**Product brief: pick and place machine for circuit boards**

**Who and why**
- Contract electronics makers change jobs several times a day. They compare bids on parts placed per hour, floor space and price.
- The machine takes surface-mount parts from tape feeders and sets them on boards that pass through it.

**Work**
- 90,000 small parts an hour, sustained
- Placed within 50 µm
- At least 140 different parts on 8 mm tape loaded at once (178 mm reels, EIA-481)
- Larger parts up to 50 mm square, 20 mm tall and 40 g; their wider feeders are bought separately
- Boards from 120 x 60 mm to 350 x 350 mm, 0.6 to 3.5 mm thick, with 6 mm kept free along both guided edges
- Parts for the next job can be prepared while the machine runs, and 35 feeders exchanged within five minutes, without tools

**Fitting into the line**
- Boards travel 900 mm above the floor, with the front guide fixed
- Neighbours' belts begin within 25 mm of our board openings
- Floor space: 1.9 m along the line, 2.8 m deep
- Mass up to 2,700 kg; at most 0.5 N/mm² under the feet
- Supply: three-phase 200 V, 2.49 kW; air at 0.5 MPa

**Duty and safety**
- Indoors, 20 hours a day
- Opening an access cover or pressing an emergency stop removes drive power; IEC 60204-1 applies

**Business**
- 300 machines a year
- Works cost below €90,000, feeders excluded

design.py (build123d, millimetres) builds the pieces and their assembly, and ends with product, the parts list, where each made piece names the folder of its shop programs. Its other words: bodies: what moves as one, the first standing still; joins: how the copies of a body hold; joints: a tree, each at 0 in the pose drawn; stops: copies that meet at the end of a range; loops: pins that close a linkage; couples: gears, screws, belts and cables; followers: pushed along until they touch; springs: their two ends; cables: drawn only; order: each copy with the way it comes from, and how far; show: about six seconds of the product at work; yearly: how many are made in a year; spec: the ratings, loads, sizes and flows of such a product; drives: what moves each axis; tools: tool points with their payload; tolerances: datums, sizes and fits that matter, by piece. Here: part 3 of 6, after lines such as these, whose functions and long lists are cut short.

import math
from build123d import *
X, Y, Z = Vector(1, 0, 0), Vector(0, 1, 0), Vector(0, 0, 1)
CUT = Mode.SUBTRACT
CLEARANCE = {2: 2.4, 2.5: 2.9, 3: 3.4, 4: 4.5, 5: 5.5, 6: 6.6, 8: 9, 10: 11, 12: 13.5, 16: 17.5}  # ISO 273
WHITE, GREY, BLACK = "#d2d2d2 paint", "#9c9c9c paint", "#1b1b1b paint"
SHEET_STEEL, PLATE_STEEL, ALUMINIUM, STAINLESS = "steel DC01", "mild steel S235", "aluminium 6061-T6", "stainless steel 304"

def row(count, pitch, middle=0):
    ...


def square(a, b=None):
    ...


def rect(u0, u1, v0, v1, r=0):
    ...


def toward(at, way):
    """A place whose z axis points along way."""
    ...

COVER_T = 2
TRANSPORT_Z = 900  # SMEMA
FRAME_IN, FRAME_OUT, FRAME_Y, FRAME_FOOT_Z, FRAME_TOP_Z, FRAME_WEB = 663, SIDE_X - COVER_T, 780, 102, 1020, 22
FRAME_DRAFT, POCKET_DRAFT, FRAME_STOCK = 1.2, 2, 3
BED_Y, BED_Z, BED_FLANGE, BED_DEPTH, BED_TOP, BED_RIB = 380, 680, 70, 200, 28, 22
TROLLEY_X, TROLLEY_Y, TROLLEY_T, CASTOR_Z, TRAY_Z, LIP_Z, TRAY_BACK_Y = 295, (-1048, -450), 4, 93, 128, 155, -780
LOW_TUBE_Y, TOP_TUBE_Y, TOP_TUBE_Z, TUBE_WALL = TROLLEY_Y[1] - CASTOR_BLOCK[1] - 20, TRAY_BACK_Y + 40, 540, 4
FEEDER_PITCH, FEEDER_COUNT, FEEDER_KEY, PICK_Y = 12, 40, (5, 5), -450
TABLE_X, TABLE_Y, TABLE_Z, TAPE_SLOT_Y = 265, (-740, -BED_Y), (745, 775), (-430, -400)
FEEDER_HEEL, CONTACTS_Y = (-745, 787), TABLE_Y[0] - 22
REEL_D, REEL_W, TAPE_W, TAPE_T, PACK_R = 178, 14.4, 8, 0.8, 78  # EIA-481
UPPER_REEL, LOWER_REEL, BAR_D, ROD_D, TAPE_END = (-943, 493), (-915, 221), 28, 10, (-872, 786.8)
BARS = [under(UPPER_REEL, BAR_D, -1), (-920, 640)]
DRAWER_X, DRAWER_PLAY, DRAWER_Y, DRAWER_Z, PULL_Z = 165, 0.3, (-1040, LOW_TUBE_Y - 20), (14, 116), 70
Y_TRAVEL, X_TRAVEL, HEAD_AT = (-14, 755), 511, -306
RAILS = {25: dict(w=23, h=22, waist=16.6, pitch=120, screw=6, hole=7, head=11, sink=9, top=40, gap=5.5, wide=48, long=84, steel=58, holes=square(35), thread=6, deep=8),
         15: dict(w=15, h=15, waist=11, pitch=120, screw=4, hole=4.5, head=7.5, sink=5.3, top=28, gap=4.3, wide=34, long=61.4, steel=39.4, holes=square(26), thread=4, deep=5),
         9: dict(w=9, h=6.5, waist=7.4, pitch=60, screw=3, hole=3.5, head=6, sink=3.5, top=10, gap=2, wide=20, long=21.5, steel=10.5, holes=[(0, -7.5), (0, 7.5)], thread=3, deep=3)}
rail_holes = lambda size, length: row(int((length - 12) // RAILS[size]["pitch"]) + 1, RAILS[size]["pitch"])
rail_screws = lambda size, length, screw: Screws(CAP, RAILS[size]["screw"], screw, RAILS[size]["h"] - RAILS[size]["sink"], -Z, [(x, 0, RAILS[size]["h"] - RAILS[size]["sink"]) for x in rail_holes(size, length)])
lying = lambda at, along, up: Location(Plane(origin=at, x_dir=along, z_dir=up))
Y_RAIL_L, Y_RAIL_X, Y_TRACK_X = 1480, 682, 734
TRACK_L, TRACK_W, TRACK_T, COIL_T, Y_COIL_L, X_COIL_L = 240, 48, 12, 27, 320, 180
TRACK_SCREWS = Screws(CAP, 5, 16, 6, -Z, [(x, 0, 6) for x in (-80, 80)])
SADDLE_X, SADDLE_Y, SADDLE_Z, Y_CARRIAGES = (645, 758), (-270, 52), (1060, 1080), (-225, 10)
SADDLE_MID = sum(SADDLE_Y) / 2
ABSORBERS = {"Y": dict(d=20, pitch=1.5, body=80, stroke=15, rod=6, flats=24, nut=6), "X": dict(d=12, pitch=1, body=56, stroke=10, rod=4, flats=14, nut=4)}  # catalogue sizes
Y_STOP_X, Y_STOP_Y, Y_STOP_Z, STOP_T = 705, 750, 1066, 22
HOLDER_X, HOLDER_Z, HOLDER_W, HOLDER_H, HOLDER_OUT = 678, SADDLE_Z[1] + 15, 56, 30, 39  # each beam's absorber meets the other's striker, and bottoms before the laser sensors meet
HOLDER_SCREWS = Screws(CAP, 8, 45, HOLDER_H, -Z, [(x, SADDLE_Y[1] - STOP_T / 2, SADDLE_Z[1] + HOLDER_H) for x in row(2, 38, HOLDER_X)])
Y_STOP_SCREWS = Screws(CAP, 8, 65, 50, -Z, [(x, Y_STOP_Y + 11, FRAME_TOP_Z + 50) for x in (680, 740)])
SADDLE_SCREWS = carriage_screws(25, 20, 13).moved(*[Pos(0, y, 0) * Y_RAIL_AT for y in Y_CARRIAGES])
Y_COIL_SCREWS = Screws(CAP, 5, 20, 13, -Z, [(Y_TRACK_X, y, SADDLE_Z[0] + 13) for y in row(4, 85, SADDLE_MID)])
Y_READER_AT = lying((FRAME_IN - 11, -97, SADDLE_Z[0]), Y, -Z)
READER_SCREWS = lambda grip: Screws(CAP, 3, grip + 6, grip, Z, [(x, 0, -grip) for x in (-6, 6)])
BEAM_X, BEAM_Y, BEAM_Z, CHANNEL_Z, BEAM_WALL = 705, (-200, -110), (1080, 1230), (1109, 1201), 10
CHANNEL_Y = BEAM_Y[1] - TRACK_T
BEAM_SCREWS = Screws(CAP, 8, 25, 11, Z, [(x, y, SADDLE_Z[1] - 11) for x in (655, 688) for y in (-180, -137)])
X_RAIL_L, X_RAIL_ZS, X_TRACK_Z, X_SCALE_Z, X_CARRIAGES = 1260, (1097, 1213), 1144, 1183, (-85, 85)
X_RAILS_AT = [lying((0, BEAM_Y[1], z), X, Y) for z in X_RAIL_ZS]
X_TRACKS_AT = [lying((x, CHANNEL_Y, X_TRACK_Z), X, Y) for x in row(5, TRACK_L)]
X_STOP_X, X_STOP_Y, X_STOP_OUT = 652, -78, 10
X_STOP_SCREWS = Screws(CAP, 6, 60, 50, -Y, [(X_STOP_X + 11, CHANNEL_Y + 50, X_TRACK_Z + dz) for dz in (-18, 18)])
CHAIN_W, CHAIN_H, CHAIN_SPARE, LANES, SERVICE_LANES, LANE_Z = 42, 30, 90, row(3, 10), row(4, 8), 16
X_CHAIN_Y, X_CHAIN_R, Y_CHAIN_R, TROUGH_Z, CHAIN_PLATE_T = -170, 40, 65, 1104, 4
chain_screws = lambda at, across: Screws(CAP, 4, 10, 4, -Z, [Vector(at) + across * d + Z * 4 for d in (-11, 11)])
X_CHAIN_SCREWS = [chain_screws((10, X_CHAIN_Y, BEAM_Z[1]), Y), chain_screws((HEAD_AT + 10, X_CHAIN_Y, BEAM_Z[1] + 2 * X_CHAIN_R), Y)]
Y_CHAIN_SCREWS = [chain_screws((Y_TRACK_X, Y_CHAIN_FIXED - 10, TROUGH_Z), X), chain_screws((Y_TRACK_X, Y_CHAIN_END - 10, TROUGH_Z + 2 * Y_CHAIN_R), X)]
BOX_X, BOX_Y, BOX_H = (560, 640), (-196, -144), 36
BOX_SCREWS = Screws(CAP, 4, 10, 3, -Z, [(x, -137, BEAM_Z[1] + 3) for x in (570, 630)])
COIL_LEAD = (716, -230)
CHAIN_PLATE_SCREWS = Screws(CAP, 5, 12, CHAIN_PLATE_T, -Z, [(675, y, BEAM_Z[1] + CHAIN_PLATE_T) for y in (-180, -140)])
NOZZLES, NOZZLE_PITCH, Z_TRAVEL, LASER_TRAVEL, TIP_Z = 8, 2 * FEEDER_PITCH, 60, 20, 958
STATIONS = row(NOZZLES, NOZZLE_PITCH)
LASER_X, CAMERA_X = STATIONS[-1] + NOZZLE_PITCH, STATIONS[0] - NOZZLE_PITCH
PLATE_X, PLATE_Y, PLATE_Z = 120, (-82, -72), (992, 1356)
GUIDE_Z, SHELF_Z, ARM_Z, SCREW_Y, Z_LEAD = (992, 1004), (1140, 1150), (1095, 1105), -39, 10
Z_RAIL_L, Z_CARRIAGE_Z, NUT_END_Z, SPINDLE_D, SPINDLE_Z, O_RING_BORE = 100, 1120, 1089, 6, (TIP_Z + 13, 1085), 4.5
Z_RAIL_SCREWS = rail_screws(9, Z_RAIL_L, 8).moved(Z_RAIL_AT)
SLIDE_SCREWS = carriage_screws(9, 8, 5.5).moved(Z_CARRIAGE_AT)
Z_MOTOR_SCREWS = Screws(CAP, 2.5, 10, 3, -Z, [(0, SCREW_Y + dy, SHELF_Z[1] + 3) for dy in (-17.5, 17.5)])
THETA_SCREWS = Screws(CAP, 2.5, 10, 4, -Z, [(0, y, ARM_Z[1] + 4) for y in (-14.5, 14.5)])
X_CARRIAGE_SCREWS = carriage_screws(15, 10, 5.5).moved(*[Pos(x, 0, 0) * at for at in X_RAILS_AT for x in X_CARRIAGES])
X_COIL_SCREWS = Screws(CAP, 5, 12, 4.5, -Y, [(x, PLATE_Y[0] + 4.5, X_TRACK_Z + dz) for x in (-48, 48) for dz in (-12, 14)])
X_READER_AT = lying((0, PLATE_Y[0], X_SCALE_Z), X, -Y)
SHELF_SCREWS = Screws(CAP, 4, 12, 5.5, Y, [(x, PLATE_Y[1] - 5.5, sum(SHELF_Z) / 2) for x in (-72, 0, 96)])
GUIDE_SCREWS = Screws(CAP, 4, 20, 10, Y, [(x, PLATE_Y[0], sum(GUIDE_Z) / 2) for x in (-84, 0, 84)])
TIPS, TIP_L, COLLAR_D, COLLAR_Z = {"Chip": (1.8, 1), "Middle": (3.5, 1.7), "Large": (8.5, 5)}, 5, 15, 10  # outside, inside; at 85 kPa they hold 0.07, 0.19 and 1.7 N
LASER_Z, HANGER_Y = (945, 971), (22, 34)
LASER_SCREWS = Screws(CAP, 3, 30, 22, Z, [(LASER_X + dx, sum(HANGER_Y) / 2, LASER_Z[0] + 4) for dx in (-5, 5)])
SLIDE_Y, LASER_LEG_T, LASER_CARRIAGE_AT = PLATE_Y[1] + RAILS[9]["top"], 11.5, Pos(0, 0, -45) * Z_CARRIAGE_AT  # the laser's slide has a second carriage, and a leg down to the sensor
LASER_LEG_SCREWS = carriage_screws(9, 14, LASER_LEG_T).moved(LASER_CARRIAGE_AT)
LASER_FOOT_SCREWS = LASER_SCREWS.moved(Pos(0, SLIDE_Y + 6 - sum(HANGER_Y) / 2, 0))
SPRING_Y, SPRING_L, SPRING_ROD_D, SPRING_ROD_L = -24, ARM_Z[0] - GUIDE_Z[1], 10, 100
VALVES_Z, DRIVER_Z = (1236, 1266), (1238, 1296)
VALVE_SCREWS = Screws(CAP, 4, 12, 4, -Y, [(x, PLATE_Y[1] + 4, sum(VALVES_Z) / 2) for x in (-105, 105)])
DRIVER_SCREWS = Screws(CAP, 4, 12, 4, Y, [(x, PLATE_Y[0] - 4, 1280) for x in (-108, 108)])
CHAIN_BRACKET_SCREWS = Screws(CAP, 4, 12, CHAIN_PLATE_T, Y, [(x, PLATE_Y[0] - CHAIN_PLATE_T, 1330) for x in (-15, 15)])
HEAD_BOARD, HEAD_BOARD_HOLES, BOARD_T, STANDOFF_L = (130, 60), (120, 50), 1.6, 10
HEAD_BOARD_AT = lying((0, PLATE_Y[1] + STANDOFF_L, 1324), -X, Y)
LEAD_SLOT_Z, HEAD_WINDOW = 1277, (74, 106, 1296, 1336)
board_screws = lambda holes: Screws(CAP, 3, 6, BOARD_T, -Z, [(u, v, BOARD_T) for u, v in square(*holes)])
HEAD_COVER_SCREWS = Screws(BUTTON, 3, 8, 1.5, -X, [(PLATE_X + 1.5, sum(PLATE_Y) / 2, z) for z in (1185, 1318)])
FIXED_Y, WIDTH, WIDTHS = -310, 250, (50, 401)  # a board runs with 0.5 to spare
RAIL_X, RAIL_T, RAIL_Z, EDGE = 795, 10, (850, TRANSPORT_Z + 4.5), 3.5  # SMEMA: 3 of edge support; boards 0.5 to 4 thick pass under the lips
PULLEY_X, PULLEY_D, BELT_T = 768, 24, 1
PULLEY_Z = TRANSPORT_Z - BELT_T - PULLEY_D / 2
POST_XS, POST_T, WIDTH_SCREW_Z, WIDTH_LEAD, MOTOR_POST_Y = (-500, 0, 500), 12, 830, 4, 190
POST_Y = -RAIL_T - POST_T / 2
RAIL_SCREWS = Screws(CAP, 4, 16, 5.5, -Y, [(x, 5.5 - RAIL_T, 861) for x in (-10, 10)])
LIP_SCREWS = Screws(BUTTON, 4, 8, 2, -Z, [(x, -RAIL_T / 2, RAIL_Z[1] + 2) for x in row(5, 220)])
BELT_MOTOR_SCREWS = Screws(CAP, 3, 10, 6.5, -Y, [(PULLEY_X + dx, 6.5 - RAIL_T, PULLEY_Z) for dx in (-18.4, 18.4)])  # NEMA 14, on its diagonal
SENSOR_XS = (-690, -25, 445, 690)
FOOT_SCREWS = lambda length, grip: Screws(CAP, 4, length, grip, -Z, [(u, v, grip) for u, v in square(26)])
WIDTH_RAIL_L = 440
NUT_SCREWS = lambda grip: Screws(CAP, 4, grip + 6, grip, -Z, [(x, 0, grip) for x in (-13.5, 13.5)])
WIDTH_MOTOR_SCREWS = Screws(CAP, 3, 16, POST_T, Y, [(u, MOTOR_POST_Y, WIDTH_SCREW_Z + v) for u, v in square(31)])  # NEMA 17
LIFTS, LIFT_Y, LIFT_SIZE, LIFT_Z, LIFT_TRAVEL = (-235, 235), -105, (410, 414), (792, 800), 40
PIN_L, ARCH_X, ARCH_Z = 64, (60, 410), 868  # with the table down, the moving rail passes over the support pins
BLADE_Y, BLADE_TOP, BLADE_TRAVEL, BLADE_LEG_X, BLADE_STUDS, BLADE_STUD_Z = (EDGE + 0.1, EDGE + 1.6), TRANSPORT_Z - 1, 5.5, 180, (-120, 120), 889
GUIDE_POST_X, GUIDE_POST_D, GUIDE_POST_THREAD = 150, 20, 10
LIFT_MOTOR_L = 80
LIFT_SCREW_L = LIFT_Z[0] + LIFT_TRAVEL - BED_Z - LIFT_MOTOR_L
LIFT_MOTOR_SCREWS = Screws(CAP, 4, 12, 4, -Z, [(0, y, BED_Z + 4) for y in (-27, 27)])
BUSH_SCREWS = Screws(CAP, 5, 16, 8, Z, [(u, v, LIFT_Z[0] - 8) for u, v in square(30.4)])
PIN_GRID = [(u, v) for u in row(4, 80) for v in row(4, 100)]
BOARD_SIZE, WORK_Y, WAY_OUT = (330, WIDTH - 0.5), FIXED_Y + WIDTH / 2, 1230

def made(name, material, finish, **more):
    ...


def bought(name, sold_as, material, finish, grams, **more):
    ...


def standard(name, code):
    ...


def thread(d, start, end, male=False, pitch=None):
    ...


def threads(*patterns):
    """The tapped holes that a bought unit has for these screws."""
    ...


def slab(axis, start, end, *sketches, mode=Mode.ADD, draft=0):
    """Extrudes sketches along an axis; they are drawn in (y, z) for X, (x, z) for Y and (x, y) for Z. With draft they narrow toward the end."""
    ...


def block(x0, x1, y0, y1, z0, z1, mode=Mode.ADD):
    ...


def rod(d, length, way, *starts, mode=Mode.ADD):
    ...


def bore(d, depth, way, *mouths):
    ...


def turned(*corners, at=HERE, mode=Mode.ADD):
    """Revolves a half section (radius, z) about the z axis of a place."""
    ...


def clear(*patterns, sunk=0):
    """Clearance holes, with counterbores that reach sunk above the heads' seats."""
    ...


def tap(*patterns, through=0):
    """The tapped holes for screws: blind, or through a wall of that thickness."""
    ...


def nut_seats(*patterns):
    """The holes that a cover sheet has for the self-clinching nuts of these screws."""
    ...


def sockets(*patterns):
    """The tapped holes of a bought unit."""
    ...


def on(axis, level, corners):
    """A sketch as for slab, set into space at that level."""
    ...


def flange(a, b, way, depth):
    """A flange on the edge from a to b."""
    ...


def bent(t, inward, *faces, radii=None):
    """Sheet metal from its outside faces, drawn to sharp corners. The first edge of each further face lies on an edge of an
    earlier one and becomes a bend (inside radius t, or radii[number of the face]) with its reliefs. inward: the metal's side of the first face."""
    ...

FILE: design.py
@made("Scrap chute", SHEET_STEEL, BLACK)
def make_scrap_chute():
    z = CASTOR_Z + 40
    low, high = [Vector(s * (DRAWER_X - 12), LOW_TUBE_Y + 14, z) for s in (-1, 1)], [Vector(s * (TABLE_X - 15), -BED_Y - 8, 600) for s in (-1, 1)]
    up = (high[0] - low[0]).cross(X).normalized()
    up = up if up.Z > 0 else -up
    with BuildPart() as chute:
        bent(COVER_T, up, [(*p, 0) for p in (*low, *high[::-1])], flange(low[0] + X * 4, low[1] - X * 4, -Y, 34), *[flange(a + (b - a).normalized() * 70, b, up, 50) for a, b in zip(low, high)])
    return chute.part


FEEDER = "electric tape feeder 8 mm, 24 V, with gearmotor, sprocket, encoder and spring clamp"


def feeder_key(end, x=0):
    half = FEEDER_KEY[0] / 2 - 0.1
    block(x - half, x + half, TABLE_Y[0] + 5, end, TABLE_Z[1] - FEEDER_KEY[1], TABLE_Z[1])


def dummy_feeder(slots):
    x, z = slots * FEEDER_PITCH / 2 - 0.3, TABLE_Z[1]
    with BuildPart() as dummy:
        slab(X, -x, x, [(-660, z), (-690, 945), (-848, 945), (-850, FEEDER_HEEL[1]), FEEDER_HEEL, (FEEDER_HEEL[0], z)])
        feeder_key(-670, (1 - slots % 2) * FEEDER_PITCH / 2)
    return dummy.part


@bought("Dummy feeder", "dummy feeder, 17 slots wide, with spring clamp", "PC-ABS", "#2c2c2c plastic", 900)
def make_dummy_feeder():
    return dummy_feeder(17)


@bought("Narrow dummy feeder", "dummy feeder, 6 slots wide, with spring clamp", "PC-ABS", "#2c2c2c plastic", 400)
def make_narrow_dummy_feeder():
    return dummy_feeder(6)


@bought("Feeder", FEEDER, "aluminium A380", "#2c2c2c paint", 620)
def make_feeder():
    z = TABLE_Z[1]
    with BuildPart() as feeder:
        slab(X, -4.7, 5.7, [(-412, z), (-412, TRANSPORT_Z, 12), (-560, TRANSPORT_Z), (-690, 945), (-848, 945), (-860, 938), (-860, 929), (-856, 929), (-856, 868), (-876, 868), (-880, 849),
                            (-862, 847), (-862, 842), (-878, 842), (-878, 822), (-850, 822), (-850, FEEDER_HEEL[1]), FEEDER_HEEL, (FEEDER_HEEL[0], z)])
        feeder_key(TAPE_SLOT_Y[0] - 5)
        block(-3, 3, PICK_Y - 3, PICK_Y + 3, TRANSPORT_Z - 1, TRANSPORT_Z, mode=CUT)
    return feeder.part


@bought("Feeder cover", FEEDER, "PC-ABS", "#e6e6e6 plastic", 60)
def make_feeder_cover():
    with BuildPart() as cover:
        slab(X, -5.7, -4.7, [(-430, 787), (-430, 880), (-858, 880), (-858, 787)])
        slab(X, -5.7, 4.5, [(-856, 929), (-861, 929), (-876, 872), (-876, 868), (-856, 868)], [(-850, 822), (-876, 822), (-880, 787), (-850, 787)])
    return cover.part


REEL = "reel of parts on 8 mm tape, 178 across"


@bought("Reel", REEL, "PS", "#a8a8a8 plastic", 45, prop=True)
def make_reel():
    r, w, gap = REEL_D / 2, REEL_W / 2, TAPE_W / 2 + 0.5
    with BuildPart() as reel:
        turned((6.5, -w), (r, -w), (r, -gap), (30, -gap), (30, gap), (r, gap), (r, w), (6.5, w), at=toward((0, 0, 0), X))
    return reel.part


def tape(reel, *path):
    """The wound pack and the run from it to the feeder."""
    points = [(y - reel[0], z - reel[1]) for y, z in (*path, TAPE_END)]
    with BuildPart() as strip:
        turned((30, -TAPE_W / 2), (PACK_R, -TAPE_W / 2), (PACK_R, TAPE_W / 2), (30, TAPE_W / 2), at=toward((0, 0, 0), X))
        slab(X, -TAPE_W / 2, TAPE_W / 2, points + [(y - TAPE_T, z) for y, z in points[::-1]])
    return strip.part


@bought("Upper tape", REEL, "card", "#f4f4f4 plastic", 90, prop=True)
def make_upper_tape():
    return tape(UPPER_REEL, (UPPER_REEL[0] - 67, UPPER_REEL[1] + 36))


@bought("Lower tape", REEL, "card", "#f4f4f4 plastic", 90, prop=True)
def make_lower_tape():
    return tape(LOWER_REEL, (LOWER_REEL[0] - 75, LOWER_REEL[1] - 10), (BARS[0][0] - 16, BARS[0][1] + 2), (BARS[1][0] - 15, BARS[1][1] + 6))


# ======================================================================== guides, linear motors, scales, chains
def rail_section(size, length, play, mode=Mode.ADD):
    r = RAILS[size]
    w, n, h = r["w"] / 2 + play, r["waist"] / 2 + play, r["h"]
    half = [(w, -play), (w, h * 0.45), (n, h * 0.58), (n, h * 0.68), (w, h * 0.8), (w, h + play)]
    slab(X, -length / 2, length / 2, half + [(-y, z) for y, z in half[::-1]], mode=mode)


def profile_rail(size, length):
    r = RAILS[size]
    with BuildPart() as rail:
        rail_section(size, length, 0)
        with Locations(*[(x, 0, r["h"]) for x in rail_holes(size, length)]):
            CounterBoreHole(r["hole"] / 2, r["head"] / 2, r["sink"])
    return rail.part


def rail_carriage(size):
    r = RAILS[size]
    with BuildPart() as carriage:
        block(-r["steel"] / 2, r["steel"] / 2, -r["wide"] / 2, r["wide"] / 2, r["gap"], r["top"])
        block(-r["long"] / 2, r["long"] / 2, -r["wide"] / 2 + 0.5, r["wide"] / 2 - 0.5, r["gap"], r["top"] - 0.6)  # end caps with wiper seals
        rail_section(size, r["long"], 0.05, CUT)
        bore(r["thread"], r["deep"], -Z, *[(u, v, r["top"]) for u, v in r["holes"]])
    return carriage.part


def guide(name, size, length, grams):
    """The two pieces of a profile rail guide."""
    r, sold_as = RAILS[size], f"profile rail and carriage {'miniature ' if size < 15 else ''}{size}, {'short' if size < 15 else 'standard'}, {length} long"
    holes = [thread(r["thread"], (u, v, r["top"]), (u, v, r["top"] - r["deep"])) for u, v in r["holes"]]
    return bought(f"{name} rail", sold_as, "bearing steel", "ground steel", grams[0]), bought(f"{name} carriage", sold_as, "bearing steel", "ground steel", grams[1], threads=holes)


Y_GUIDE, X_GUIDE, Z_GUIDE = guide("Y", 25, Y_RAIL_L, (4750, 510)), guide("X", 15, X_RAIL_L, (1830, 180)), guide("Z", 9, Z_RAIL_L, (32, 11))


@Y_GUIDE[0]
def make_y_rail():
    return profile_rail(25, Y_RAIL_L)


@Y_GUIDE[1]
def make_y_carriage():
    return rail_carriage(25)


@X_GUIDE[0]
def make_x_rail():
    return profile_rail(15, X_RAIL_L)


@X_GUIDE[1]
def make_x_carriage():
    return rail_carriage(15)


@Z_GUIDE[0]
def make_z_rail():
    return profile_rail(9, Z_RAIL_L)


@Z_GUIDE[1]
def make_z_carriage():
    return rail_carriage(9)


@bought("Magnet track", "linear motor magnet track 48 x 240", "steel", "nickel", 1020)
def make_magnet_track():
    with BuildPart() as track:
        block(-TRACK_L / 2, TRACK_L / 2, -TRACK_W / 2, TRACK_W / 2, 0, TRACK_T)
        slab(Z, TRACK_T, TRACK_T - 0.6, *[rect(x - 1, x + 1, -TRACK_W / 2, TRACK_W / 2) for x in row(7, 32) if abs(abs(x) - 80) > 8], mode=CUT)
        clear(TRACK_SCREWS, sunk=6)
    return track.part


@bought("Y motor coil", "iron-core linear servo motor coil 320 x 48, 200 V, 340 N lasting, 1000 N peak, with temperature sensor", "laminated steel", "#202830 plastic", 2700, threads=threads(Y_COIL_SCREWS.moved(Pos(-Y_TRACK_X, 0, 0))))
def make_y_motor_coil():
    with BuildPart() as coil:
        slab(Z, SADDLE_Z[0] - COIL_T, SADDLE_Z[0], rect(-TRACK_W / 2, TRACK_W / 2, SADDLE_MID - Y_COIL_L / 2, SADDLE_MID + Y_COIL_L / 2, 4))
        sockets(Y_COIL_SCREWS.moved(Pos(-Y_TRACK_X, 0, 0)))
    return coil.part


@bought("X motor coil", "iron-core linear servo motor coil 180 x 48, 200 V, 190 N lasting, 560 N peak, with temperature sensor", "laminated steel", "#202830 plastic", 1500, threads=threads(X_COIL_SCREWS))
def make_x_motor_coil():
    with BuildPart() as coil:
        slab(Y, PLATE_Y[0] - COIL_T, PLATE_Y[0], rect(-X_COIL_L / 2, X_COIL_L / 2, X_TRACK_Z - TRACK_W / 2, X_TRACK_Z + TRACK_W / 2, 4))
        sockets(X_COIL_SCREWS)
    return coil.part


def scale_tape(length):
    with BuildPart() as strip:
        block(-length / 2, length / 2, -5, 5, 0, 1.5)
    return strip.part


@bought("Y scale", "magnetic scale tape 10 x 1400, self-adhesive, for a linear encoder", "stainless steel 304", "#8a7a50 plastic", 85)
def make_y_scale():
    return scale_tape(1400)


@bought("X scale", "optical steel scale tape 10 x 1100, self-adhesive, for a linear encoder", "stainless steel 304", "#8a7a50 plastic", 65)
def make_x_scale():
    return scale_tape(1100)


def read_head(reach):
    with BuildPart() as head:
        slab(Z, 0, reach, rect(-12, 12, -8.5, 8.5, 2))
        sockets(READER_SCREWS(10))
    return head.part


@bought("Y encoder head", "linear encoder read head, side reading, 1 micrometre, 5 V, with limit sensors", "zinc", "#30507a paint", 70, threads=threads(READER_SCREWS(10)))
def make_y_encoder_head():
    return read_head(62)


@bought("X encoder head", "optical linear encoder read head, end reading, 1 micrometre, 5 V, with optical limit sensors", "zinc", "#30507a paint", 45, threads=threads(READER_SCREWS(10)))
def make_x_encoder_head():
    return read_head(PLATE_Y[0] - CHANNEL_Y - 2.5)


def absorber(axis):
    """The body's front face, on z = 0, is the end stop; the rod is drawn out and in one with the body"""
    a = ABSORBERS[axis]
    with BuildPart() as body:
        rod(a["d"], a["body"], -Z, (0, 0, 0))
        rod(a["rod"], a["stroke"], Z, (0, 0, 0))
        chamfer(body.edges().sort_by(Axis.Z)[0], a["pitch"] / 2)
    return body.part


def absorber_nut(axis):
    a = ABSORBERS[axis]
    with BuildPart() as nut:
        with BuildSketch():
            RegularPolygon(a["flats"] / 2, 6, major_radius=False)
            Circle(a["d"] / 2, mode=CUT)
        extrude(amount=a["nut"])
    return nut.part


def absorber_thread(axis, start, way, length, male=False):
    return [thread(ABSORBERS[axis]["d"], start, Vector(start) + way * length, male, ABSORBERS[axis]["pitch"])]


@bought("Y absorber", "hydraulic shock absorber M20 x 1.5, stroke 15, to 5 m/s, 150 J in an emergency stop", "stainless steel 303", "stainless steel", 140, threads=absorber_thread("Y", (0, 0, 0), -Z, ABSORBERS["Y"]["body"], True))
def make_y_absorber():
    return absorber("Y")


@bought("X absorber", "hydraulic shock absorber M12 x 1, stroke 10, to 5 m/s, 35 J in an emergency stop", "stainless steel 303", "stainless steel", 35, threads=absorber_thread("X", (0, 0, 0), -Z, ABSORBERS["X"]["body"], True))
def make_x_absorber():
    return absorber("X")


@bought("Y absorber nut", "lock nut M20 x 1.5, 24 across flats", "stainless steel 303", "stainless steel", 10, threads=absorber_thread("Y", (0, 0, 0), Z, ABSORBERS["Y"]["nut"]))
def make_y_absorber_nut():
    return absorber_nut("Y")


@bought("X absorber nut", "lock nut M12 x 1, 14 across flats", "stainless steel 303", "stainless steel", 2, threads=absorber_thread("X", (0, 0, 0), Z, ABSORBERS["X"]["nut"]))
def make_x_absorber_nut():
    return absorber_nut("X")


@made("Y stop", ALUMINIUM, "anodised aluminium", threads=absorber_thread("Y", (Y_STOP_X, Y_STOP_Y, Y_STOP_Z), Y, STOP_T))
def make_y_stop():
    with BuildPart() as stop:
        slab(Z, FRAME_TOP_Z, Y_STOP_Z + 16, rect(668, 752, Y_STOP_Y, Y_STOP_Y + STOP_T, 2))
        clear(Y_STOP_SCREWS, sunk=12)
        bore(ABSORBERS["Y"]["d"], STOP_T, Y, (Y_STOP_X, Y_STOP_Y, Y_STOP_Z))
    return stop.part


@made("X stop", ALUMINIUM, "anodised aluminium", threads=absorber_thread("X", (X_STOP_X, X_STOP_Y, X_TRACK_Z), X, STOP_T))
def make_x_stop():
    with BuildPart() as stop:
        slab(Y, CHANNEL_Y, X_STOP_Y + 13, rect(X_STOP_X, X_STOP_X + STOP_T, X_TRACK_Z - 28, X_TRACK_Z + 28, 2))
        clear(X_STOP_SCREWS, sunk=7)
        bore(ABSORBERS["X"]["d"], STOP_T, X, (X_STOP_X, X_STOP_Y, X_TRACK_Z))
    return stop.part


def saddle_block():
    slab(Z, SADDLE_Z[1], SADDLE_Z[1] + HOLDER_H, rect(HOLDER_X - HOLDER_W / 2, HOLDER_X + HOLDER_W / 2, SADDLE_Y[1] - STOP_T, SADDLE_Y[1], 2))
    clear(HOLDER_SCREWS)


@made("Absorber holder", ALUMINIUM, "anodised aluminium", threads=absorber_thread("Y", (HOLDER_X, SADDLE_Y[1], HOLDER_Z), -Y, STOP_T))
def make_absorber_holder():
    with BuildPart() as holder:
        saddle_block()
        bore(ABSORBERS["Y"]["d"], STOP_T, -Y, (HOLDER_X, SADDLE_Y[1], HOLDER_Z))
    return holder.part


@made("Striker block", ALUMINIUM, "anodised aluminium")
def make_striker_block():
    with BuildPart() as striker:
        saddle_block()
    return striker.part


@bought("Chain end", "end bracket with first link of an energy chain 42 x 30", "PA6", "black plastic", 20)
def make_chain_end():
    """The chain leaves along +x."""
    w = CHAIN_W / 2
    with BuildPart() as end:
        slab(Y, -w, w, [(-18, 0), (40, 0, CHAIN_H / 2 - 0.1), (40, CHAIN_H, CHAIN_H / 2 - 0.1), (-4, CHAIN_H), (-18, 8)])
        slab(Y, -w + 4, w - 4, [(-19, 4), (28, 4), (28, -1), (41, -1), (41, CHAIN_H + 1), (24, CHAIN_H + 1), (24, CHAIN_H - 2), (12, CHAIN_H - 2), (12, CHAIN_H + 1), (-19, CHAIN_H + 1)], mode=CUT)
        clear(chain_screws((-10, 0, 0), Y))
    return end.part


@bought("Junction box", "junction box 80 x 52 x 36 with plug sockets and a vacuum bulkhead fitting", "aluminium A380", "#707478 paint", 220)
def make_junction_box():
    with BuildPart() as box:
        slab(Z, BEAM_Z[1], BEAM_Z[1] + BOX_H, rect(*BOX_X, *BOX_Y, 4))
        slab(Z, BEAM_Z[1], BEAM_Z[1] + 3, rect(*BOX_X, BOX_Y[0], BOX_Y[1] + 13, 4))
        clear(BOX_SCREWS)
    return box.part


@made("Chain trough", SHEET_STEEL, WHITE)
def make_chain_trough():
    x, z = FRAME_OUT, TROUGH_Z - COVER_T
    with BuildPart() as trough:
        bent(COVER_T, Z, on(Z, z, [(712, -765), (x - 5, -765), (x - 5, -490), (x, -490), (x, 220), (712, 220)]), flange((x, -490, z), (x, 220, z), Z, 40))
        nut_seats(Y_CHAIN_SCREWS[0])
    return trough.part


@made("Chain plate", STAINLESS, "stainless steel")
def make_chain_plate():
    with BuildPart() as plate:
        slab(Z, BEAM_Z[1], BEAM_Z[1] + CHAIN_PLATE_T, rect(660, 756, BEAM_Y[0] + 5, BEAM_Y[1] - 12, 4))
        clear(CHAIN_PLATE_SCREWS)
        tap(Y_CHAIN_SCREWS[1].moved(Pos(0, -PICK_Y, 0)), through=CHAIN_PLATE_T)
    return plate.part


# ======================================================================== beams
def saddle(s):
    with BuildPart() as plate:
        slab(Z, *SADDLE_Z, rect(s * SADDLE_X[0], s * SADDLE_X[1], *SADDLE_Y, 4))
        clear(SADDLE_SCREWS.side(s), Y_COIL_SCREWS.side(s), sunk=7)
        clear(BEAM_SCREWS.side(s), sunk=9)
        clear(READER_SCREWS(14).moved(Y_READER_AT).side(s), sunk=6)
        bore(17, 20, Z, (s * COIL_LEAD[0], COIL_LEAD[1], SADDLE_Z[0]))
        tap(HOLDER_SCREWS.side(s), through=20)
    return plate.part


@made("Left saddle", ALUMINIUM, "anodised aluminium")
def make_left_saddle():
    return saddle(-1)


@made("Right saddle", ALUMINIUM, "anodised aluminium")
def make_right_saddle():
    return saddle(1)


def beam_blank():
    """The beam as it leaves the sand: a ribbed trough, open at the back, with stock on its face, top and underside."""
    cell = 2 * 636 / 8
    cells = [rect(x - cell / 2 + 4, x + cell / 2 - 4, BEAM_Z[0] + BEAM_WALL, BEAM_Z[1] - BEAM_WALL, 14) for x in row(8, cell)]
    with BuildPart() as beam:
        slab(Y, BEAM_Y[1] + 3, BEAM_Y[0], rect(-BEAM_X, BEAM_X, BEAM_Z[0] - 4, BEAM_Z[1] + 4, 4), draft=FRAME_DRAFT)
        slab(Y, BEAM_Y[0], CHANNEL_Y - BEAM_WALL - 4, *cells, *[rect(s * 644, s * (BEAM_X - 12), BEAM_Z[0] + 26, BEAM_Z[1] - 14, 12) for s in (-1, 1)], draft=1.5, mode=CUT)
        fillet([e for f in beam.faces().filter_by(Axis.Y) if abs(f.center().Y - CHANNEL_Y + BEAM_WALL + 4) < 0.01 for e in f.edges()], 4)
    return beam.part


@made("Beam", "aluminium A356", "cast aluminium")
def make_beam():
    with BuildPart() as beam:
        add(beam_blank())
        block(-BEAM_X, BEAM_X, *BEAM_Y, *BEAM_Z, mode=Mode.INTERSECT)
        block(-BEAM_X, BEAM_X, CHANNEL_Y, BEAM_Y[1], *CHANNEL_Z, mode=CUT)
        tap(rail_screws(15, X_RAIL_L, 16).moved(*X_RAILS_AT), BEAM_SCREWS, BEAM_SCREWS.side(-1), CHAIN_PLATE_SCREWS)
        tap(TRACK_SCREWS.moved(*X_TRACKS_AT), X_STOP_SCREWS, X_STOP_SCREWS.side(-1), through=14)
        tap(X_CHAIN_SCREWS[0], through=14)
        tap(BOX_SCREWS)
    return beam.part


# ======================================================================== heads
def every_station(screws):
    return screws.moved(*[Pos(x, 0, 0) for x in (*STATIONS, LASER_X)])


@made("Head plate", ALUMINIUM, "black anodised aluminium")
def make_head_plate():
    with BuildPart() as plate:
        slab(Y, *PLATE_Y, rect(-PLATE_X, PLATE_X, *PLATE_Z, 2))
        slab(Y, *PLATE_Y, *[rect(s * 12, s * 96, 1014, 1040, 8) for s in (-1, 1)], mode=CUT)
        slab(Y, *PLATE_Y, rect(-100, 100, LEAD_SLOT_Z - 6, LEAD_SLOT_Z + 6, 5), *[rect(s * HEAD_WINDOW[0], s * HEAD_WINDOW[1], *HEAD_WINDOW[2:], 8) for s in (-1, 1)], mode=CUT)  # cable ways
        clear(X_CARRIAGE_SCREWS, SHELF_SCREWS, sunk=4.5)
        clear(X_COIL_SCREWS, sunk=5.5)
        clear(GUIDE_SCREWS, READER_SCREWS(10).moved(X_READER_AT))
        tap(every_station(Z_RAIL_SCREWS), VALVE_SCREWS, DRIVER_SCREWS, CHAIN_BRACKET_SCREWS, through=10)
        bore(3, 10, -Y, *[p - Y * (STANDOFF_L + BOARD_T) for p in board_screws(HEAD_BOARD_HOLES).moved(HEAD_BOARD_AT).heads])
        tap(HEAD_COVER_SCREWS, HEAD_COVER_SCREWS.side(-1))
    return plate.part


@made("Motor shelf", ALUMINIUM, "anodised aluminium")
def make_motor_shelf():
    with BuildPart() as shelf:
        slab(Z, *SHELF_Z, rect(STATIONS[0] - 14, PLATE_X + 1, PLATE_Y[1], SCREW_Y + 22, 2))
        slab(Z, *SHELF_Z, *[rect(x - 8.5, x + 8.5, SCREW_Y - 14, SCREW_Y + 14, 5) for x in (*STATIONS, LASER_X)], mode=CUT)
        tap(every_station(Z_MOTOR_SCREWS), through=10)
        tap(SHELF_SCREWS)
    return shelf.part


@made("Guide block", ALUMINIUM, "anodised aluminium", threads=[thread(6, (x, SPRING_Y, GUIDE_Z[0]), (x, SPRING_Y, GUIDE_Z[1])) for x in (*STATIONS, LASER_X)])
def make_guide_block():
    notch_x, notch_y = LASER_X - 13, SCREW_Y - 8  # the laser slide's leg passes here
    with BuildPart() as guide_block:
        slab(Z, *GUIDE_Z, [(-PLATE_X, PLATE_Y[1], 2), (notch_x, PLATE_Y[1], 2), (notch_x, notch_y, 6.5), (PLATE_X, notch_y, 2), (PLATE_X, 14, 2), (-PLATE_X, 14, 2)])
        bore(6, 12, Z, *[(x, SPRING_Y, GUIDE_Z[0]) for x in (*STATIONS, LASER_X)])
        bore(10, 12, Z, *[(x, 0, GUIDE_Z[0]) for x in STATIONS])
        bore(8, 12, Z, *[(x, SCREW_Y, GUIDE_Z[0]) for x in (*STATIONS, LASER_X)])
        bore(12, 12, Z, (CAMERA_X, 0, GUIDE_Z[0]))
        tap(GUIDE_SCREWS)
    return guide_block.part

def bush(inner, outer):
    with BuildPart() as sleeve:
        turned((inner / 2 + 0.02, 0), (outer / 2 - 0.4, 0), (outer / 2 + 0.015, 0.4), (outer / 2 + 0.015, 12), (inner / 2 + 0.02, 12))
    return sleeve.part


@bought("Spindle bush", "sintered bush 6 x 10 x 12", "sintered bronze", "bronze", 4)
def make_spindle_bush():
    return bush(6, 10)


@bought("Screw bush", "sintered bush 4 x 8 x 12", "sintered bronze", "bronze", 3)
def make_screw_bush():
    return bush(4, 8)


def slide_body(heel, corner_r=0):
    """The arm and back of a slide; heel: the corners of its side view under the arm's root."""
    slab(X, -11, 11, [*heel, (19, ARM_Z[0]), (19, ARM_Z[1]), (SLIDE_Y + 5.5, ARM_Z[1], corner_r), (SLIDE_Y + 5.5, SHELF_Z[0] - 2), (SLIDE_Y, SHELF_Z[0] - 2)])  # without power it rises to the shelf
    bore(14.1, 10, Z, (0, SCREW_Y, ARM_Z[0]))  # the nut is bonded in, once it has found its place on the screw
    bore(SPRING_ROD_D + 0.5, 10, Z, (0, SPRING_Y, ARM_Z[0]))
    clear(SLIDE_SCREWS)
    tap(THETA_SCREWS, through=10)


@made("Z slide", ALUMINIUM, "anodised aluminium")
def make_z_slide():
    with BuildPart() as slide:
        slide_body([(SLIDE_Y, ARM_Z[0])])
        bore(9, 10, Z, (0, 0, ARM_Z[0]))
    return slide.part


@made("Laser slide", ALUMINIUM, "anodised aluminium")
def make_laser_slide():
    with BuildPart() as slide:
        slide_body([(SLIDE_Y, LASER_Z[1]), (SLIDE_Y + LASER_LEG_T, LASER_Z[1]), (SLIDE_Y + LASER_LEG_T, ARM_Z[0], 4)], 6)
        clear(LASER_LEG_SCREWS)
        tap(LASER_FOOT_SCREWS.moved(Pos(-LASER_X, 0, 0)))
    return slide.part


Z_UNIT = "ball screw servo motor 20 x 20, 48 V 20 W, 0.064 N m, with encoder, ball screw 6 x 10"


@bought("Z motor", Z_UNIT, "aluminium A380", "black paint", 95)
def make_z_motor():
    z = SHELF_Z[1]
    with BuildPart() as motor:
        slab(Z, z, z + 3, rect(-10, 10, SCREW_Y - 21, SCREW_Y + 21, 3))
        slab(Z, z + 3, z + 68, rect(-10, 10, SCREW_Y - 10, SCREW_Y + 10, 2))
        bore(6.1, 40, Z, (0, SCREW_Y, z))
        clear(Z_MOTOR_SCREWS)
    return motor.part


@bought("Z ball screw", Z_UNIT, "bearing steel", "ground steel", 45)
def make_z_ball_screw():
    with BuildPart() as screw:
        turned((0, GUIDE_Z[0] + 2), (1.5, GUIDE_Z[0] + 2), (2, GUIDE_Z[0] + 2.5), (2, GUIDE_Z[1] + 2), (3, GUIDE_Z[1] + 2), (3, SHELF_Z[1] + 39.9), (0, SHELF_Z[1] + 39.9), at=Pos(0, SCREW_Y, 0))
    return screw.part


@bought("Z ball nut", Z_UNIT, "bearing steel", "ground steel", 20)
def make_z_ball_nut():
    with BuildPart() as nut:
        rod(16.5, 4, Z, (0, SCREW_Y, ARM_Z[1]))
        rod(14, ARM_Z[1] - NUT_END_Z, Z, (0, SCREW_Y, NUT_END_Z))
        bore(6.1, 20, Z, (0, SCREW_Y, NUT_END_Z))
    return nut.part


SPRING_WIRE, LASER_SPRING_WIRE, SPRING_D, SPRING_COILS, SPRING_FREE = 0.8, 1, 13.5, 24, 138


def lifting_spring(wire):
    with BuildPart() as spring:
        turned((SPRING_D / 2 - wire, 0), (SPRING_D / 2, 0), (SPRING_D / 2, SPRING_L), (SPRING_D / 2 - wire, SPRING_L))
    return spring.part


@made("Return spring", "spring steel", "steel")
def make_return_spring():
    return lifting_spring(SPRING_WIRE)


@made("Laser spring", "spring steel", "steel")
def make_laser_spring():
    return lifting_spring(LASER_SPRING_WIRE)


@made("Spring rod", "acetal (POM)", "white plastic", threads=[thread(6, (0, 0, -2), (0, 0, -11), male=True)])
def make_spring_rod():
    """It stands in the guide block and keeps the spring straight; the slide passes over it."""
    r = SPRING_ROD_D / 2
    with BuildPart() as mandrel:
        turned((0, -11), (2.3, -11), (3, -10.3), (3, -2), (2.3, -2), (2.3, 0), (r, 0), (r, SPRING_ROD_L - 2), (r - 1, SPRING_ROD_L), (0, SPRING_ROD_L))
    return mandrel.part


THETA_UNIT = "hollow-shaft servo motor 20 x 20, 48 V 10 W, 0.032 N m, with encoder and vacuum swivel"


@bought("Theta motor", THETA_UNIT, "aluminium A380", "black paint", 70)
def make_theta_motor():
    z = ARM_Z[1]
    with BuildPart() as motor:
        slab(Z, z, z + 4, rect(-10, 10, -18, 18, 3))
        slab(Z, z + 4, z + 46, rect(-10, 10, -10, 10, 2))
        rod(8, 12, Z, (0, 0, z + 46))
        bore(8.1, 30, Z, (0, 0, z))
        bore(2.5, 58, Z, (0, 0, z))
        clear(THETA_SCREWS)
    return motor.part


@bought("Theta rotor", THETA_UNIT, "stainless steel 303", "ground steel", 18, threads=[thread(5, (0, 0, SPINDLE_Z[1]), (0, 0, SPINDLE_Z[1] + 11))])
def make_theta_rotor():
    z = SPINDLE_Z[1]
    with BuildPart() as rotor:
        turned((2.5, z), (4, z), (4, ARM_Z[1] + 29.9), (1.25, ARM_Z[1] + 29.9), (1.25, z + 11), (2.5, z + 11))
    return rotor.part


SPINDLE_L = SPINDLE_Z[1] - SPINDLE_Z[0]


@made("Spindle", "stainless steel 420", "ground steel", threads=[thread(5, (0, 0, SPINDLE_L + 2), (0, 0, SPINDLE_L + 9), male=True)])
def make_spindle():
    r, top = SPINDLE_D / 2, SPINDLE_L
    with BuildPart() as spindle:
        turned((1, 0), (r - 0.5, 0), (r, 0.5), (r, 4.3), (O_RING_BORE / 2, 4.3), (O_RING_BORE / 2, 5.7), (r, 5.7), (r, top), (1.95, top), (1.95, top + 2), (2.5, top + 2), (2.5, top + 8.5), (2, top + 9), (1, top + 9))
    return spindle.part


@standard("Nozzle O-ring", f"ORING {O_RING_BORE}x1")
def make_nozzle_oring():
    with BuildPart() as ring:
        Torus(O_RING_BORE / 2 + 0.5, 0.5)
    return ring.part


def nozzle(outside, inside):
    """It is pushed onto the spindle's O-ring; its collar rests in the changer."""
    seat, shank = SPINDLE_Z[0] - TIP_Z, max(3, outside / 2)
    with BuildPart() as body:
        turned((inside / 2, 0), (outside / 2, 0), *([(outside / 2, 2), (shank, 7)] if shank > outside / 2 else []), (shank, COLLAR_Z), (COLLAR_D / 2, COLLAR_Z), (COLLAR_D / 2, COLLAR_Z + 2), (5.5, COLLAR_Z + 2), (5, COLLAR_Z + 2.5),
               (5, seat + 9), (3.4, seat + 9), (3.025, seat + 8.4), (3.025, seat), (1, seat), (1, TIP_L), (inside / 2, TIP_L))
    return body.part


@made("Chip nozzle", "stainless steel 420", "blackened steel")
def make_chip_nozzle():
    return nozzle(*TIPS["Chip"])


@made("Middle nozzle", "stainless steel 420", "blackened steel")
def make_middle_nozzle():
    return nozzle(*TIPS["Middle"])


@made("Large nozzle", "stainless steel 420", "blackened steel")
def make_large_nozzle():
    return nozzle(*TIPS["Large"])


@made("Laser hanger", ALUMINIUM, "black anodised aluminium")
def make_laser_hanger():
    y0, y1 = HANGER_Y
    with BuildPart() as hanger:
        slab(X, -10, 10, [(-18, ARM_Z[1]), (y0, ARM_Z[1], 3), (y0, LASER_Z[1]), (y1, LASER_Z[1]), (y1, ARM_Z[1] + 10, 4), (-18, ARM_Z[1] + 10)])
        bore(CLEARANCE[2.5], 10, Z, *[(p.X, p.Y, ARM_Z[1]) for p in THETA_SCREWS.heads])
        tap(LASER_SCREWS.moved(Pos(-LASER_X, 0, 0)))
    return hanger.part


@bought("Laser sensor", "laser centring sensor for eight nozzles, emitter and receiver, 24 V", "aluminium A380", "#b8b8b8 paint", 480)
def make_laser_sensor():
    x0, x1, yoke = -100, PLATE_X, LASER_X - 10
    with BuildPart() as sensor:
        slab(Z, *LASER_Z, [(x0, -70, 3), (x1, -70, 3), (x1, 70, 3), (x0, 70, 3), (x0, 48), (yoke, 48), (yoke, -48), (x0, -48)])
        block(x0 + 4, yoke - 4, -48.5, 48.5, LASER_Z[0] + 8, LASER_Z[0] + 14, mode=CUT)  # its two windows
        clear(LASER_SCREWS, LASER_FOOT_SCREWS, sunk=4)
    return sensor.part


@bought("Mark camera", "board mark camera with ring light, 24 V, M12 mount", ALUMINIUM, "black anodised aluminium", 60, threads=[thread(12, (0, 0, 0), (0, 0, 12), male=True)])
def make_mark_camera():
    with BuildPart() as camera:
        turned((0, 12), (6, 12), (6, 0), (11, 0), (11, -17), (14, -19), (14, -27), (11, -27), (6, -21), (0, -21))
    return camera.part


@bought("Vacuum valves", "vacuum valve manifold, eight 3/2 valves 24 V 1 W with filters, and pressure sensors on a bus", "PBT-GF30", "#d8d8d0 plastic", 380)
def make_vacuum_valves():
    y = PLATE_Y[1]
    with BuildPart() as manifold:
        block(-112, 112, y, y + 4, *VALVES_Z)
        block(-97, 97, y + 4, y + 20, *VALVES_Z)
        slab(Y, y + 20, y + 62, *[rect(x - 7, x + 7, VALVES_Z[0] + 2, VALVES_Z[1] - 2, 1) for x in STATIONS])
        clear(VALVE_SCREWS)
    return manifold.part


@bought("Head driver", "servo driver module, 18 axes, 48 V 8 A, EtherCAT", ALUMINIUM, "anodised aluminium", 650)
def make_head_driver():
    y = PLATE_Y[0]
    with BuildPart() as driver:
        block(-116, 116, y - 4, y, 1270, 1285)
        block(-100, 100, y - 44, y, DRIVER_Z[0], 1285)
        slab(Y, y - 44, y - 34, *[rect(x - 3, x + 3, *DRIVER_Z) for x in row(16, 12)], mode=CUT)
        clear(DRIVER_SCREWS)
    return driver.part


@made("Chain bracket", STAINLESS, "stainless steel")
def make_chain_bracket():
    y, z = PLATE_Y[0], BEAM_Z[1] + 2 * X_CHAIN_R - CHAIN_PLATE_T
    with BuildPart() as bracket:
        bent(CHAIN_PLATE_T, Z, on(Z, z, rect(-25, 25, X_CHAIN_Y - CHAIN_W / 2, y)), flange((-25, y, z), (25, y, z), Z, 33))
        clear(CHAIN_BRACKET_SCREWS)
        tap(X_CHAIN_SCREWS[1].moved(Pos(-HEAD_AT, 0, 0)), through=CHAIN_PLATE_T)
    return bracket.part


def bare_board(size, holes):
    with BuildPart() as board:
        slab(Z, 0, BOARD_T, rect(-size[0] / 2, size[0] / 2, -size[1] / 2, size[1] / 2))
        bore(3.2, BOARD_T, Z, *[(u, v, 0) for u, v in square(*holes)])
    return board.part


@made("Head board", "FR4", "green")
def make_head_board():
    return bare_board(HEAD_BOARD, HEAD_BOARD_HOLES)


@bought("Board standoff", "hexagon standoff M3 x 10, male-female", "brass", "nickel", 2, threads=[thread(3, (0, 0, 0), (0, 0, -6), male=True), thread(3, (0, 0, STANDOFF_L), (0, 0, STANDOFF_L - 6))])
def make_board_standoff():
    with BuildPart() as standoff:
        with BuildSketch():
            RegularPolygon(2.75, 6, major_radius=False)
        extrude(amount=STANDOFF_L)
        rod(3, 6, -Z, (0, 0, 0))
        bore(3, 6, -Z, (0, 0, STANDOFF_L))
    return standoff.part


@made("Head cover", "aluminium 5052-H32", "#c4c4c4 paint")
def make_head_cover():
    x, y, z0, z1 = PLATE_X + 1.5, 30, 1174, PLATE_Z[1] + 6
    with BuildPart() as cover:
        bent(1.5, -Y, on(Y, y, rect(-x, x, z0, z1)), *[flange((s * x, y, z0), (s * x, y, z1 - 4), -Y, y - PLATE_Y[0]) for s in (-1, 1)], flange((-x + 4, y, z1), (x - 4, y, z1), -Y, y - PLATE_Y[1]))
        slab(Y, y - 1.5, y, *[rect(u - 3, u + 3, 1200, 1260, 2.9) for u in row(11, 16)], mode=CUT)
        clear(HEAD_COVER_SCREWS, HEAD_COVER_SCREWS.side(-1))
    return cover.part


# ======================================================================== conveyor
@made("Conveyor rail", ALUMINIUM, "hard anodised aluminium")
def make_conveyor_rail():
    with BuildPart() as rail:
        slab(Y, -RAIL_T, 0, rect(-RAIL_X, RAIL_X, *RAIL_Z, 2))
        slab(Y, -RAIL_T, 0, *[[(s * ARCH_X[0], RAIL_Z[0]), (s * ARCH_X[0], ARCH_Z, 8), (s * ARCH_X[1], ARCH_Z, 8), (s * ARCH_X[1], RAIL_Z[0])] for s in (-1, 1)], mode=CUT)
        slab(Y, 0, EDGE, rect(-PULLEY_X + 28, PULLEY_X - 28, PULLEY_Z - PULLEY_D / 2 + 3, TRANSPORT_Z - BELT_T, 3))  # the ledge that the belt and the clamp blades slide on
        bore(4, EDGE + RAIL_T, -Y, *[(x + u, EDGE, BLADE_STUD_Z) for x in LIFTS for u in BLADE_STUDS])
        bore(22.2, RAIL_T, -Y, (PULLEY_X, 0, PULLEY_Z))
        bore(6, RAIL_T, -Y, (-PULLEY_X, 0, PULLEY_Z), *[(x, 0, 860) for x in SENSOR_XS])
        clear(RAIL_SCREWS.moved(*[Pos(x, 0, 0) for x in POST_XS]), sunk=4.5)
        clear(BELT_MOTOR_SCREWS, sunk=3.5)
        tap(LIP_SCREWS)
    return rail.part


@made("Rail lip", STAINLESS, "stainless steel")
def make_rail_lip():
    with BuildPart() as lip:
        slab(Z, RAIL_Z[1], RAIL_Z[1] + 2, rect(-460, 460, -RAIL_T - 3, 5, 2))
        clear(LIP_SCREWS)
    return lip.part


@made("Clamp blade", STAINLESS, "stainless steel")
def make_clamp_blade():
    """It hangs on the rail until the table lifts it by its legs; then it presses the board's edge against the lip, level with the support pins."""
    x, foot = LIFT_SIZE[0] / 2, BLADE_TOP - PIN_L
    half = [(x, BLADE_TOP, 3), (x, ARCH_Z, 3), (BLADE_LEG_X + 10, ARCH_Z, 3), (BLADE_LEG_X + 10, foot, 2), (BLADE_LEG_X - 10, foot, 2), (BLADE_LEG_X - 10, ARCH_Z, 3)]
    with BuildPart() as blade:
        slab(Y, *BLADE_Y, half + [(-u, z, r) for u, z, r in half[::-1]])
        slab(Y, *BLADE_Y, *[rect(u - 3.2, u + 3.2, BLADE_STUD_Z - BLADE_TRAVEL - 3.5, BLADE_STUD_Z + 3, 3.2) for u in BLADE_STUDS], mode=CUT)
    return blade.part


@bought("Blade stud", "low-head shoulder screw 6 x 1.7, M4, with locking patch", STAINLESS, "stainless steel", 2, threads=[thread(4, (0, 0, 0), (0, 0, -8), male=True)])
def make_blade_stud():
    with BuildPart() as stud:
        turned((0, -8), (2, -8), (2, 0), (3, 0), (3, 1.7), (5, 1.7), (5, 4), (0, 4))
        with BuildSketch(Plane.XY.offset(4)):
            RegularPolygon(1.25, 6, major_radius=False)
        extrude(amount=-2, mode=CUT)
    return stud.part


def conveyor_post(height, half=18):
    """An upright wall on a foot with four screws."""
    t = POST_T / 2
    slab(X, -half, half, [(-18, 0), (18, 0), (18, 8), (t, 8), (t, height), (-t, height), (-t, 8), (-18, 8)])
    clear(FOOT_SCREWS(16, 8))


@made("Fixed post", ALUMINIUM, "anodised aluminium")
def make_fixed_post():
    with BuildPart() as post:
        conveyor_post(872 - BED_Z)
        tap(RAIL_SCREWS.moved(Pos(0, -POST_Y, -BED_Z)), through=POST_T)
        bore(10, POST_T, Y, (0, -POST_T / 2, WIDTH_SCREW_Z - BED_Z))
    return post.part


@made("Moving post", ALUMINIUM, "anodised aluminium")
def make_moving_post():
    foot = BED_Z + RAILS[15]["top"]
    with BuildPart() as post:
        conveyor_post(872 - foot)
        tap(RAIL_SCREWS.moved(Pos(0, -POST_Y, -foot)), through=POST_T)
    return post.part


@made("Motor post", ALUMINIUM, "anodised aluminium")
def make_motor_post():
    z = WIDTH_SCREW_Z - BED_Z
    with BuildPart() as post:
        conveyor_post(z + 21, 22)
        slab(Y, -POST_T / 2, POST_T / 2, [(-11.1, z + 22), (-11.1, z - 11.1, 11), (11.1, z - 11.1, 11), (11.1, z + 22)], mode=CUT)
        clear(WIDTH_MOTOR_SCREWS.moved(Pos(0, -MOTOR_POST_Y - POST_T / 2, -BED_Z)))
    return post.part


@made("Nut bracket", ALUMINIUM, "anodised aluminium")
def make_nut_bracket():
    with BuildPart() as bracket:
        slab(Y, -RAIL_T - POST_T, -RAIL_T, rect(-20, 20, WIDTH_SCREW_Z - 14, 872, 3))
        bore(18.2, POST_T, -Y, (0, -RAIL_T, WIDTH_SCREW_Z))
        clear(NUT_SCREWS(POST_T - 2).moved(lying((0, -RAIL_T - POST_T, WIDTH_SCREW_Z), X, Y)), sunk=2)
        tap(RAIL_SCREWS, through=POST_T)
    return bracket.part


WIDTH_GUIDE = guide("Width", 15, WIDTH_RAIL_L, (640, 180))


@WIDTH_GUIDE[0]
def make_width_rail():
    return profile_rail(15, WIDTH_RAIL_L)


@WIDTH_GUIDE[1]
def make_width_carriage():
    return rail_carriage(15)


def stepper_body(side, length, shaft):
    """A stepper with its flange on z = 0 and its shaft toward +z."""
    a, c = side / 2, side * 0.11
    slab(Z, 0, -length, [(-a + c, -a), (a - c, -a), (a, -a + c), (a, a - c), (a - c, a), (-a + c, a), (-a, a - c), (-a, -a + c)])
    rod(22, 2, Z, (0, 0, 0))
    bore(shaft + 0.1, 22, -Z, (0, 0, 2))


def ball_screw(length, journal=0):
    with BuildPart() as screw:
        end = [(5, length - journal), (3, length - journal), (3, length, 0.5)] if journal else [(5, length, 0.5)]
        turned((0, -19.9), (5, -19.9), *end, (0, length))
    return screw.part


def ball_nut(way):
    """Its flange lies under z = 0; its body runs on along way."""
    with BuildPart() as nut:
        slab(Z, 0, -6, rect(-18, 18, -11, 11, 8))
        rod(18, 20, Z * way, (0, 0, -3 + 3 * way))
        bore(10.1, 60, Z, (0, 0, -30))
        tap(NUT_SCREWS(8), through=6)
    return nut.part


WIDTH_UNIT, LIFT_UNIT = (f"ball screw stepper motor 42 x 48, 0.55 N m, 24 V, with {extras}, ball screw 10 x 4, {n} long" for extras, n in (("encoder", 534), ("encoder and power-off brake 0.3 N m", LIFT_SCREW_L)))
NUT_THREADS = [thread(4, (p.X, 0, 0), (p.X, 0, -6)) for p in NUT_SCREWS(8).heads]


@bought("Width motor", WIDTH_UNIT, "laminated steel", "black paint", 400, threads=[thread(3, (u, v, 0), (u, v, -5)) for u, v in square(31)])
def make_width_motor():
    with BuildPart() as motor:
        stepper_body(42, 62, 10)
        bore(3, 5, -Z, *[(u, v, 0) for u, v in square(31)])
    return motor.part


@bought("Width ball screw", WIDTH_UNIT, "bearing steel", "ground steel", 320)
def make_width_ball_screw():
    return ball_screw(MOTOR_POST_Y + 2 * POST_T + RAIL_T - FIXED_Y, POST_T + 1)


@bought("Width ball nut", WIDTH_UNIT, "bearing steel", "ground steel", 60, threads=NUT_THREADS)
def make_width_ball_nut():
    return ball_nut(1)


@bought("Lift motor", LIFT_UNIT, "laminated steel", "black paint", 420)
def make_lift_motor():
    with BuildPart() as motor:
        stepper_body(42, LIFT_MOTOR_L, 10)
        slab(Z, -LIFT_MOTOR_L, 4 - LIFT_MOTOR_L, rect(-21, 21, -33, 33, 4))
        clear(LIFT_MOTOR_SCREWS.moved(Pos(0, 0, -BED_Z - LIFT_MOTOR_L)))
    return motor.part


@bought("Lift ball screw", LIFT_UNIT, "bearing steel", "ground steel", 70)
def make_lift_ball_screw():
    return ball_screw(LIFT_SCREW_L)


@bought("Lift ball nut", LIFT_UNIT, "bearing steel", "ground steel", 60, threads=NUT_THREADS)
def make_lift_ball_nut():
    return ball_nut(-1)


BELT_MOTOR = "NEMA stepper motor 14, 35 x 28, 0.12 N m, 24 V, with encoder, D shaft 5"


@bought("Belt motor", BELT_MOTOR, "laminated steel", "black paint", 130, threads=[thread(3, (u, v, 0), (u, v, -4.5)) for u, v in square(26)])
def make_belt_motor():
    with BuildPart() as motor:
        stepper_body(35, 28, 5)
        bore(3, 4.5, -Z, *[(u, v, 0) for u, v in square(26)])
    return motor.part


@bought("Belt motor shaft", BELT_MOTOR, "steel C45", "ground steel", 7)
def make_belt_motor_shaft():
    with BuildPart() as shaft:
        rod(5, 43.9, Z, (0, 0, -19.9))
        with Locations(Rot(0, 0, -45)), Locations((3, 0, 16.5)):
            Box(2, 5, 15, mode=CUT)  # the flat
    return shaft.part


@made("Belt pulley", ALUMINIUM, "anodised aluminium")
def make_belt_pulley():
    r = PULLEY_D / 2
    with BuildPart() as pulley:
        turned((2.51, 0.3), (r, 0.3), (r, 3.7), (r + 0.8, 4.2), (r + 0.8, 5), (7, 5), (7, 13), (2.51, 13))
        bore(3, 7, -X, (7, 0, 9))
    return pulley.part


@standard("Set screw", "ISO4026 M3x4")
def make_set_screw():
    with BuildPart() as screw:
        turned((0, -4), (1, -4), (1.5, -3.5), (1.5, 0), (0, 0))
        with BuildSketch():
            RegularPolygon(0.75, 6, major_radius=False)
        extrude(amount=-2, mode=CUT)
    return screw.part


IDLER = "flanged belt idler 24 on ball bearings, M6 stud"


@bought("Idler stud", IDLER, "steel C45", "blackened steel", 8, threads=[thread(6, (0, 0, 0), (0, 0, -9), male=True)])
def make_idler_stud():
    with BuildPart() as stud:
        turned((0, -9), (3, -9), (3, 0), (4, 0), (4, 6.1), (6, 6.1), (6, 9), (0, 9))
    return stud.part


@bought("Idler wheel", IDLER, ALUMINIUM, "anodised aluminium", 8)
def make_idler_wheel():
    r = PULLEY_D / 2
    with BuildPart() as wheel:
        turned((4.05, 0.3), (r, 0.3), (r, 3.7), (r + 0.8, 4.2), (r + 0.8, 6), (4.05, 6))
    return wheel.part


@bought("Conveyor belt", "endless elastic antistatic flat belt 3 x 1, 3030 long, fitted with 4% stretch", "rubber NBR", "#1f6a46 rubber", 12)
def make_conveyor_belt():
    with BuildPart() as belt:
        with BuildSketch(Plane.XZ.offset(-0.5)):
            with Locations((0, PULLEY_Z)):
                SlotCenterToCenter(2 * PULLEY_X, PULLEY_D + 2 * BELT_T)
                SlotCenterToCenter(2 * PULLEY_X, PULLEY_D, mode=CUT)
        extrude(amount=-3)
    return belt.part


@bought("Board sensor", "photoelectric sensor, looking up, 24 V, M6 stem", "PBT-GF30", "#c86a14 plastic", 8, threads=[thread(6, (0, 0, 0), (0, 0, -9), male=True)])
def make_board_sensor():
    with BuildPart() as sensor:
        turned((0, -9), (3, -9), (3, 0), (5, 0), (5, 14, 1), (0, 14))
    return sensor.part


@made("Lift table", PLATE_STEEL, "nickel", threads=[thread(5, (u, v, LIFT_Z[0]), (u, v, LIFT_Z[1])) for u, v in PIN_GRID])
def make_lift_table():
    with BuildPart() as table:
        slab(Z, *LIFT_Z, rect(-LIFT_SIZE[0] / 2, LIFT_SIZE[0] / 2, -LIFT_SIZE[1] / 2, LIFT_SIZE[1] / 2, 8))
        bore(GUIDE_POST_D + 7, 8, Z, *[(s * GUIDE_POST_X, 0, LIFT_Z[0]) for s in (-1, 1)])
        bore(11.5, 8, Z, (0, 0, LIFT_Z[0]))
        bore(5, 8, Z, *[(u, v, LIFT_Z[0]) for u, v in PIN_GRID])
        clear(NUT_SCREWS(8).moved(Pos(0, 0, LIFT_Z[0])))
        tap(BUSH_SCREWS.moved(*[Pos(s * GUIDE_POST_X, 0, 0) for s in (-1, 1)]), through=8)
    return table.part


@bought("Guide post", "hardened and ground guide post 20 h6 x 152 with a stop collar and hexagon socket, one end M10", "hardened shaft steel", "ground steel", 380, threads=[thread(GUIDE_POST_THREAD, (0, 0, 0), (0, 0, -15), male=True)])
def make_guide_post():
    top = LIFT_Z[0] + LIFT_TRAVEL - BED_Z
    with BuildPart() as post:
        turned((0, -15), (GUIDE_POST_THREAD / 2, -15), (GUIDE_POST_THREAD / 2, 0), (GUIDE_POST_D / 2, 0), (GUIDE_POST_D / 2, top), (GUIDE_POST_D / 2 + 2.5, top), (GUIDE_POST_D / 2 + 2.5, top + 6, 1), (0, top + 6))
        with BuildSketch(Plane.XY.offset(top + 6)):
            RegularPolygon(4, 6, major_radius=False)
        extrude(amount=-6, mode=CUT)
    return post.part


@bought("Lift bush", "linear ball bush 20, flanged", "bearing steel", "ground steel", 180)
def make_lift_bush():
    z = LIFT_Z[0]
    with BuildPart() as sleeve:
        turned((GUIDE_POST_D / 2 + 0.02, z - 42), (16, z - 42), (16, z - 8), (27, z - 8), (27, z), (GUIDE_POST_D / 2 + 0.02, z))
        clear(BUSH_SCREWS)
    return sleeve.part


@made("Support pin", "stainless steel 303", "stainless steel", threads=[thread(5, (0, 0, -2), (0, 0, -8), male=True)])
def make_support_pin():
    """The operator moves the pins by hand to suit the board."""
    with BuildPart() as pin:
        turned((0, -8), (2, -8), (2.5, -7.5), (2.5, -2), (1.95, -2), (1.95, 0), (5, 0), (5, PIN_L - 22), (1.5, PIN_L - 6), (1.5, PIN_L), (0, PIN_L))
    return pin.part


@bought("Work board", "circuit board to be assembled, 330 x 250", "FR4", "#1c7040 plastic", 240, prop=True)
def make_work_board():
    with BuildPart() as board:
        slab(Z, 0, BOARD_T, rect(-BOARD_SIZE[0] / 2, BOARD_SIZE[0] / 2, -BOARD_SIZE[1] / 2, BOARD_SIZE[1] / 2, 2))
    return board.part
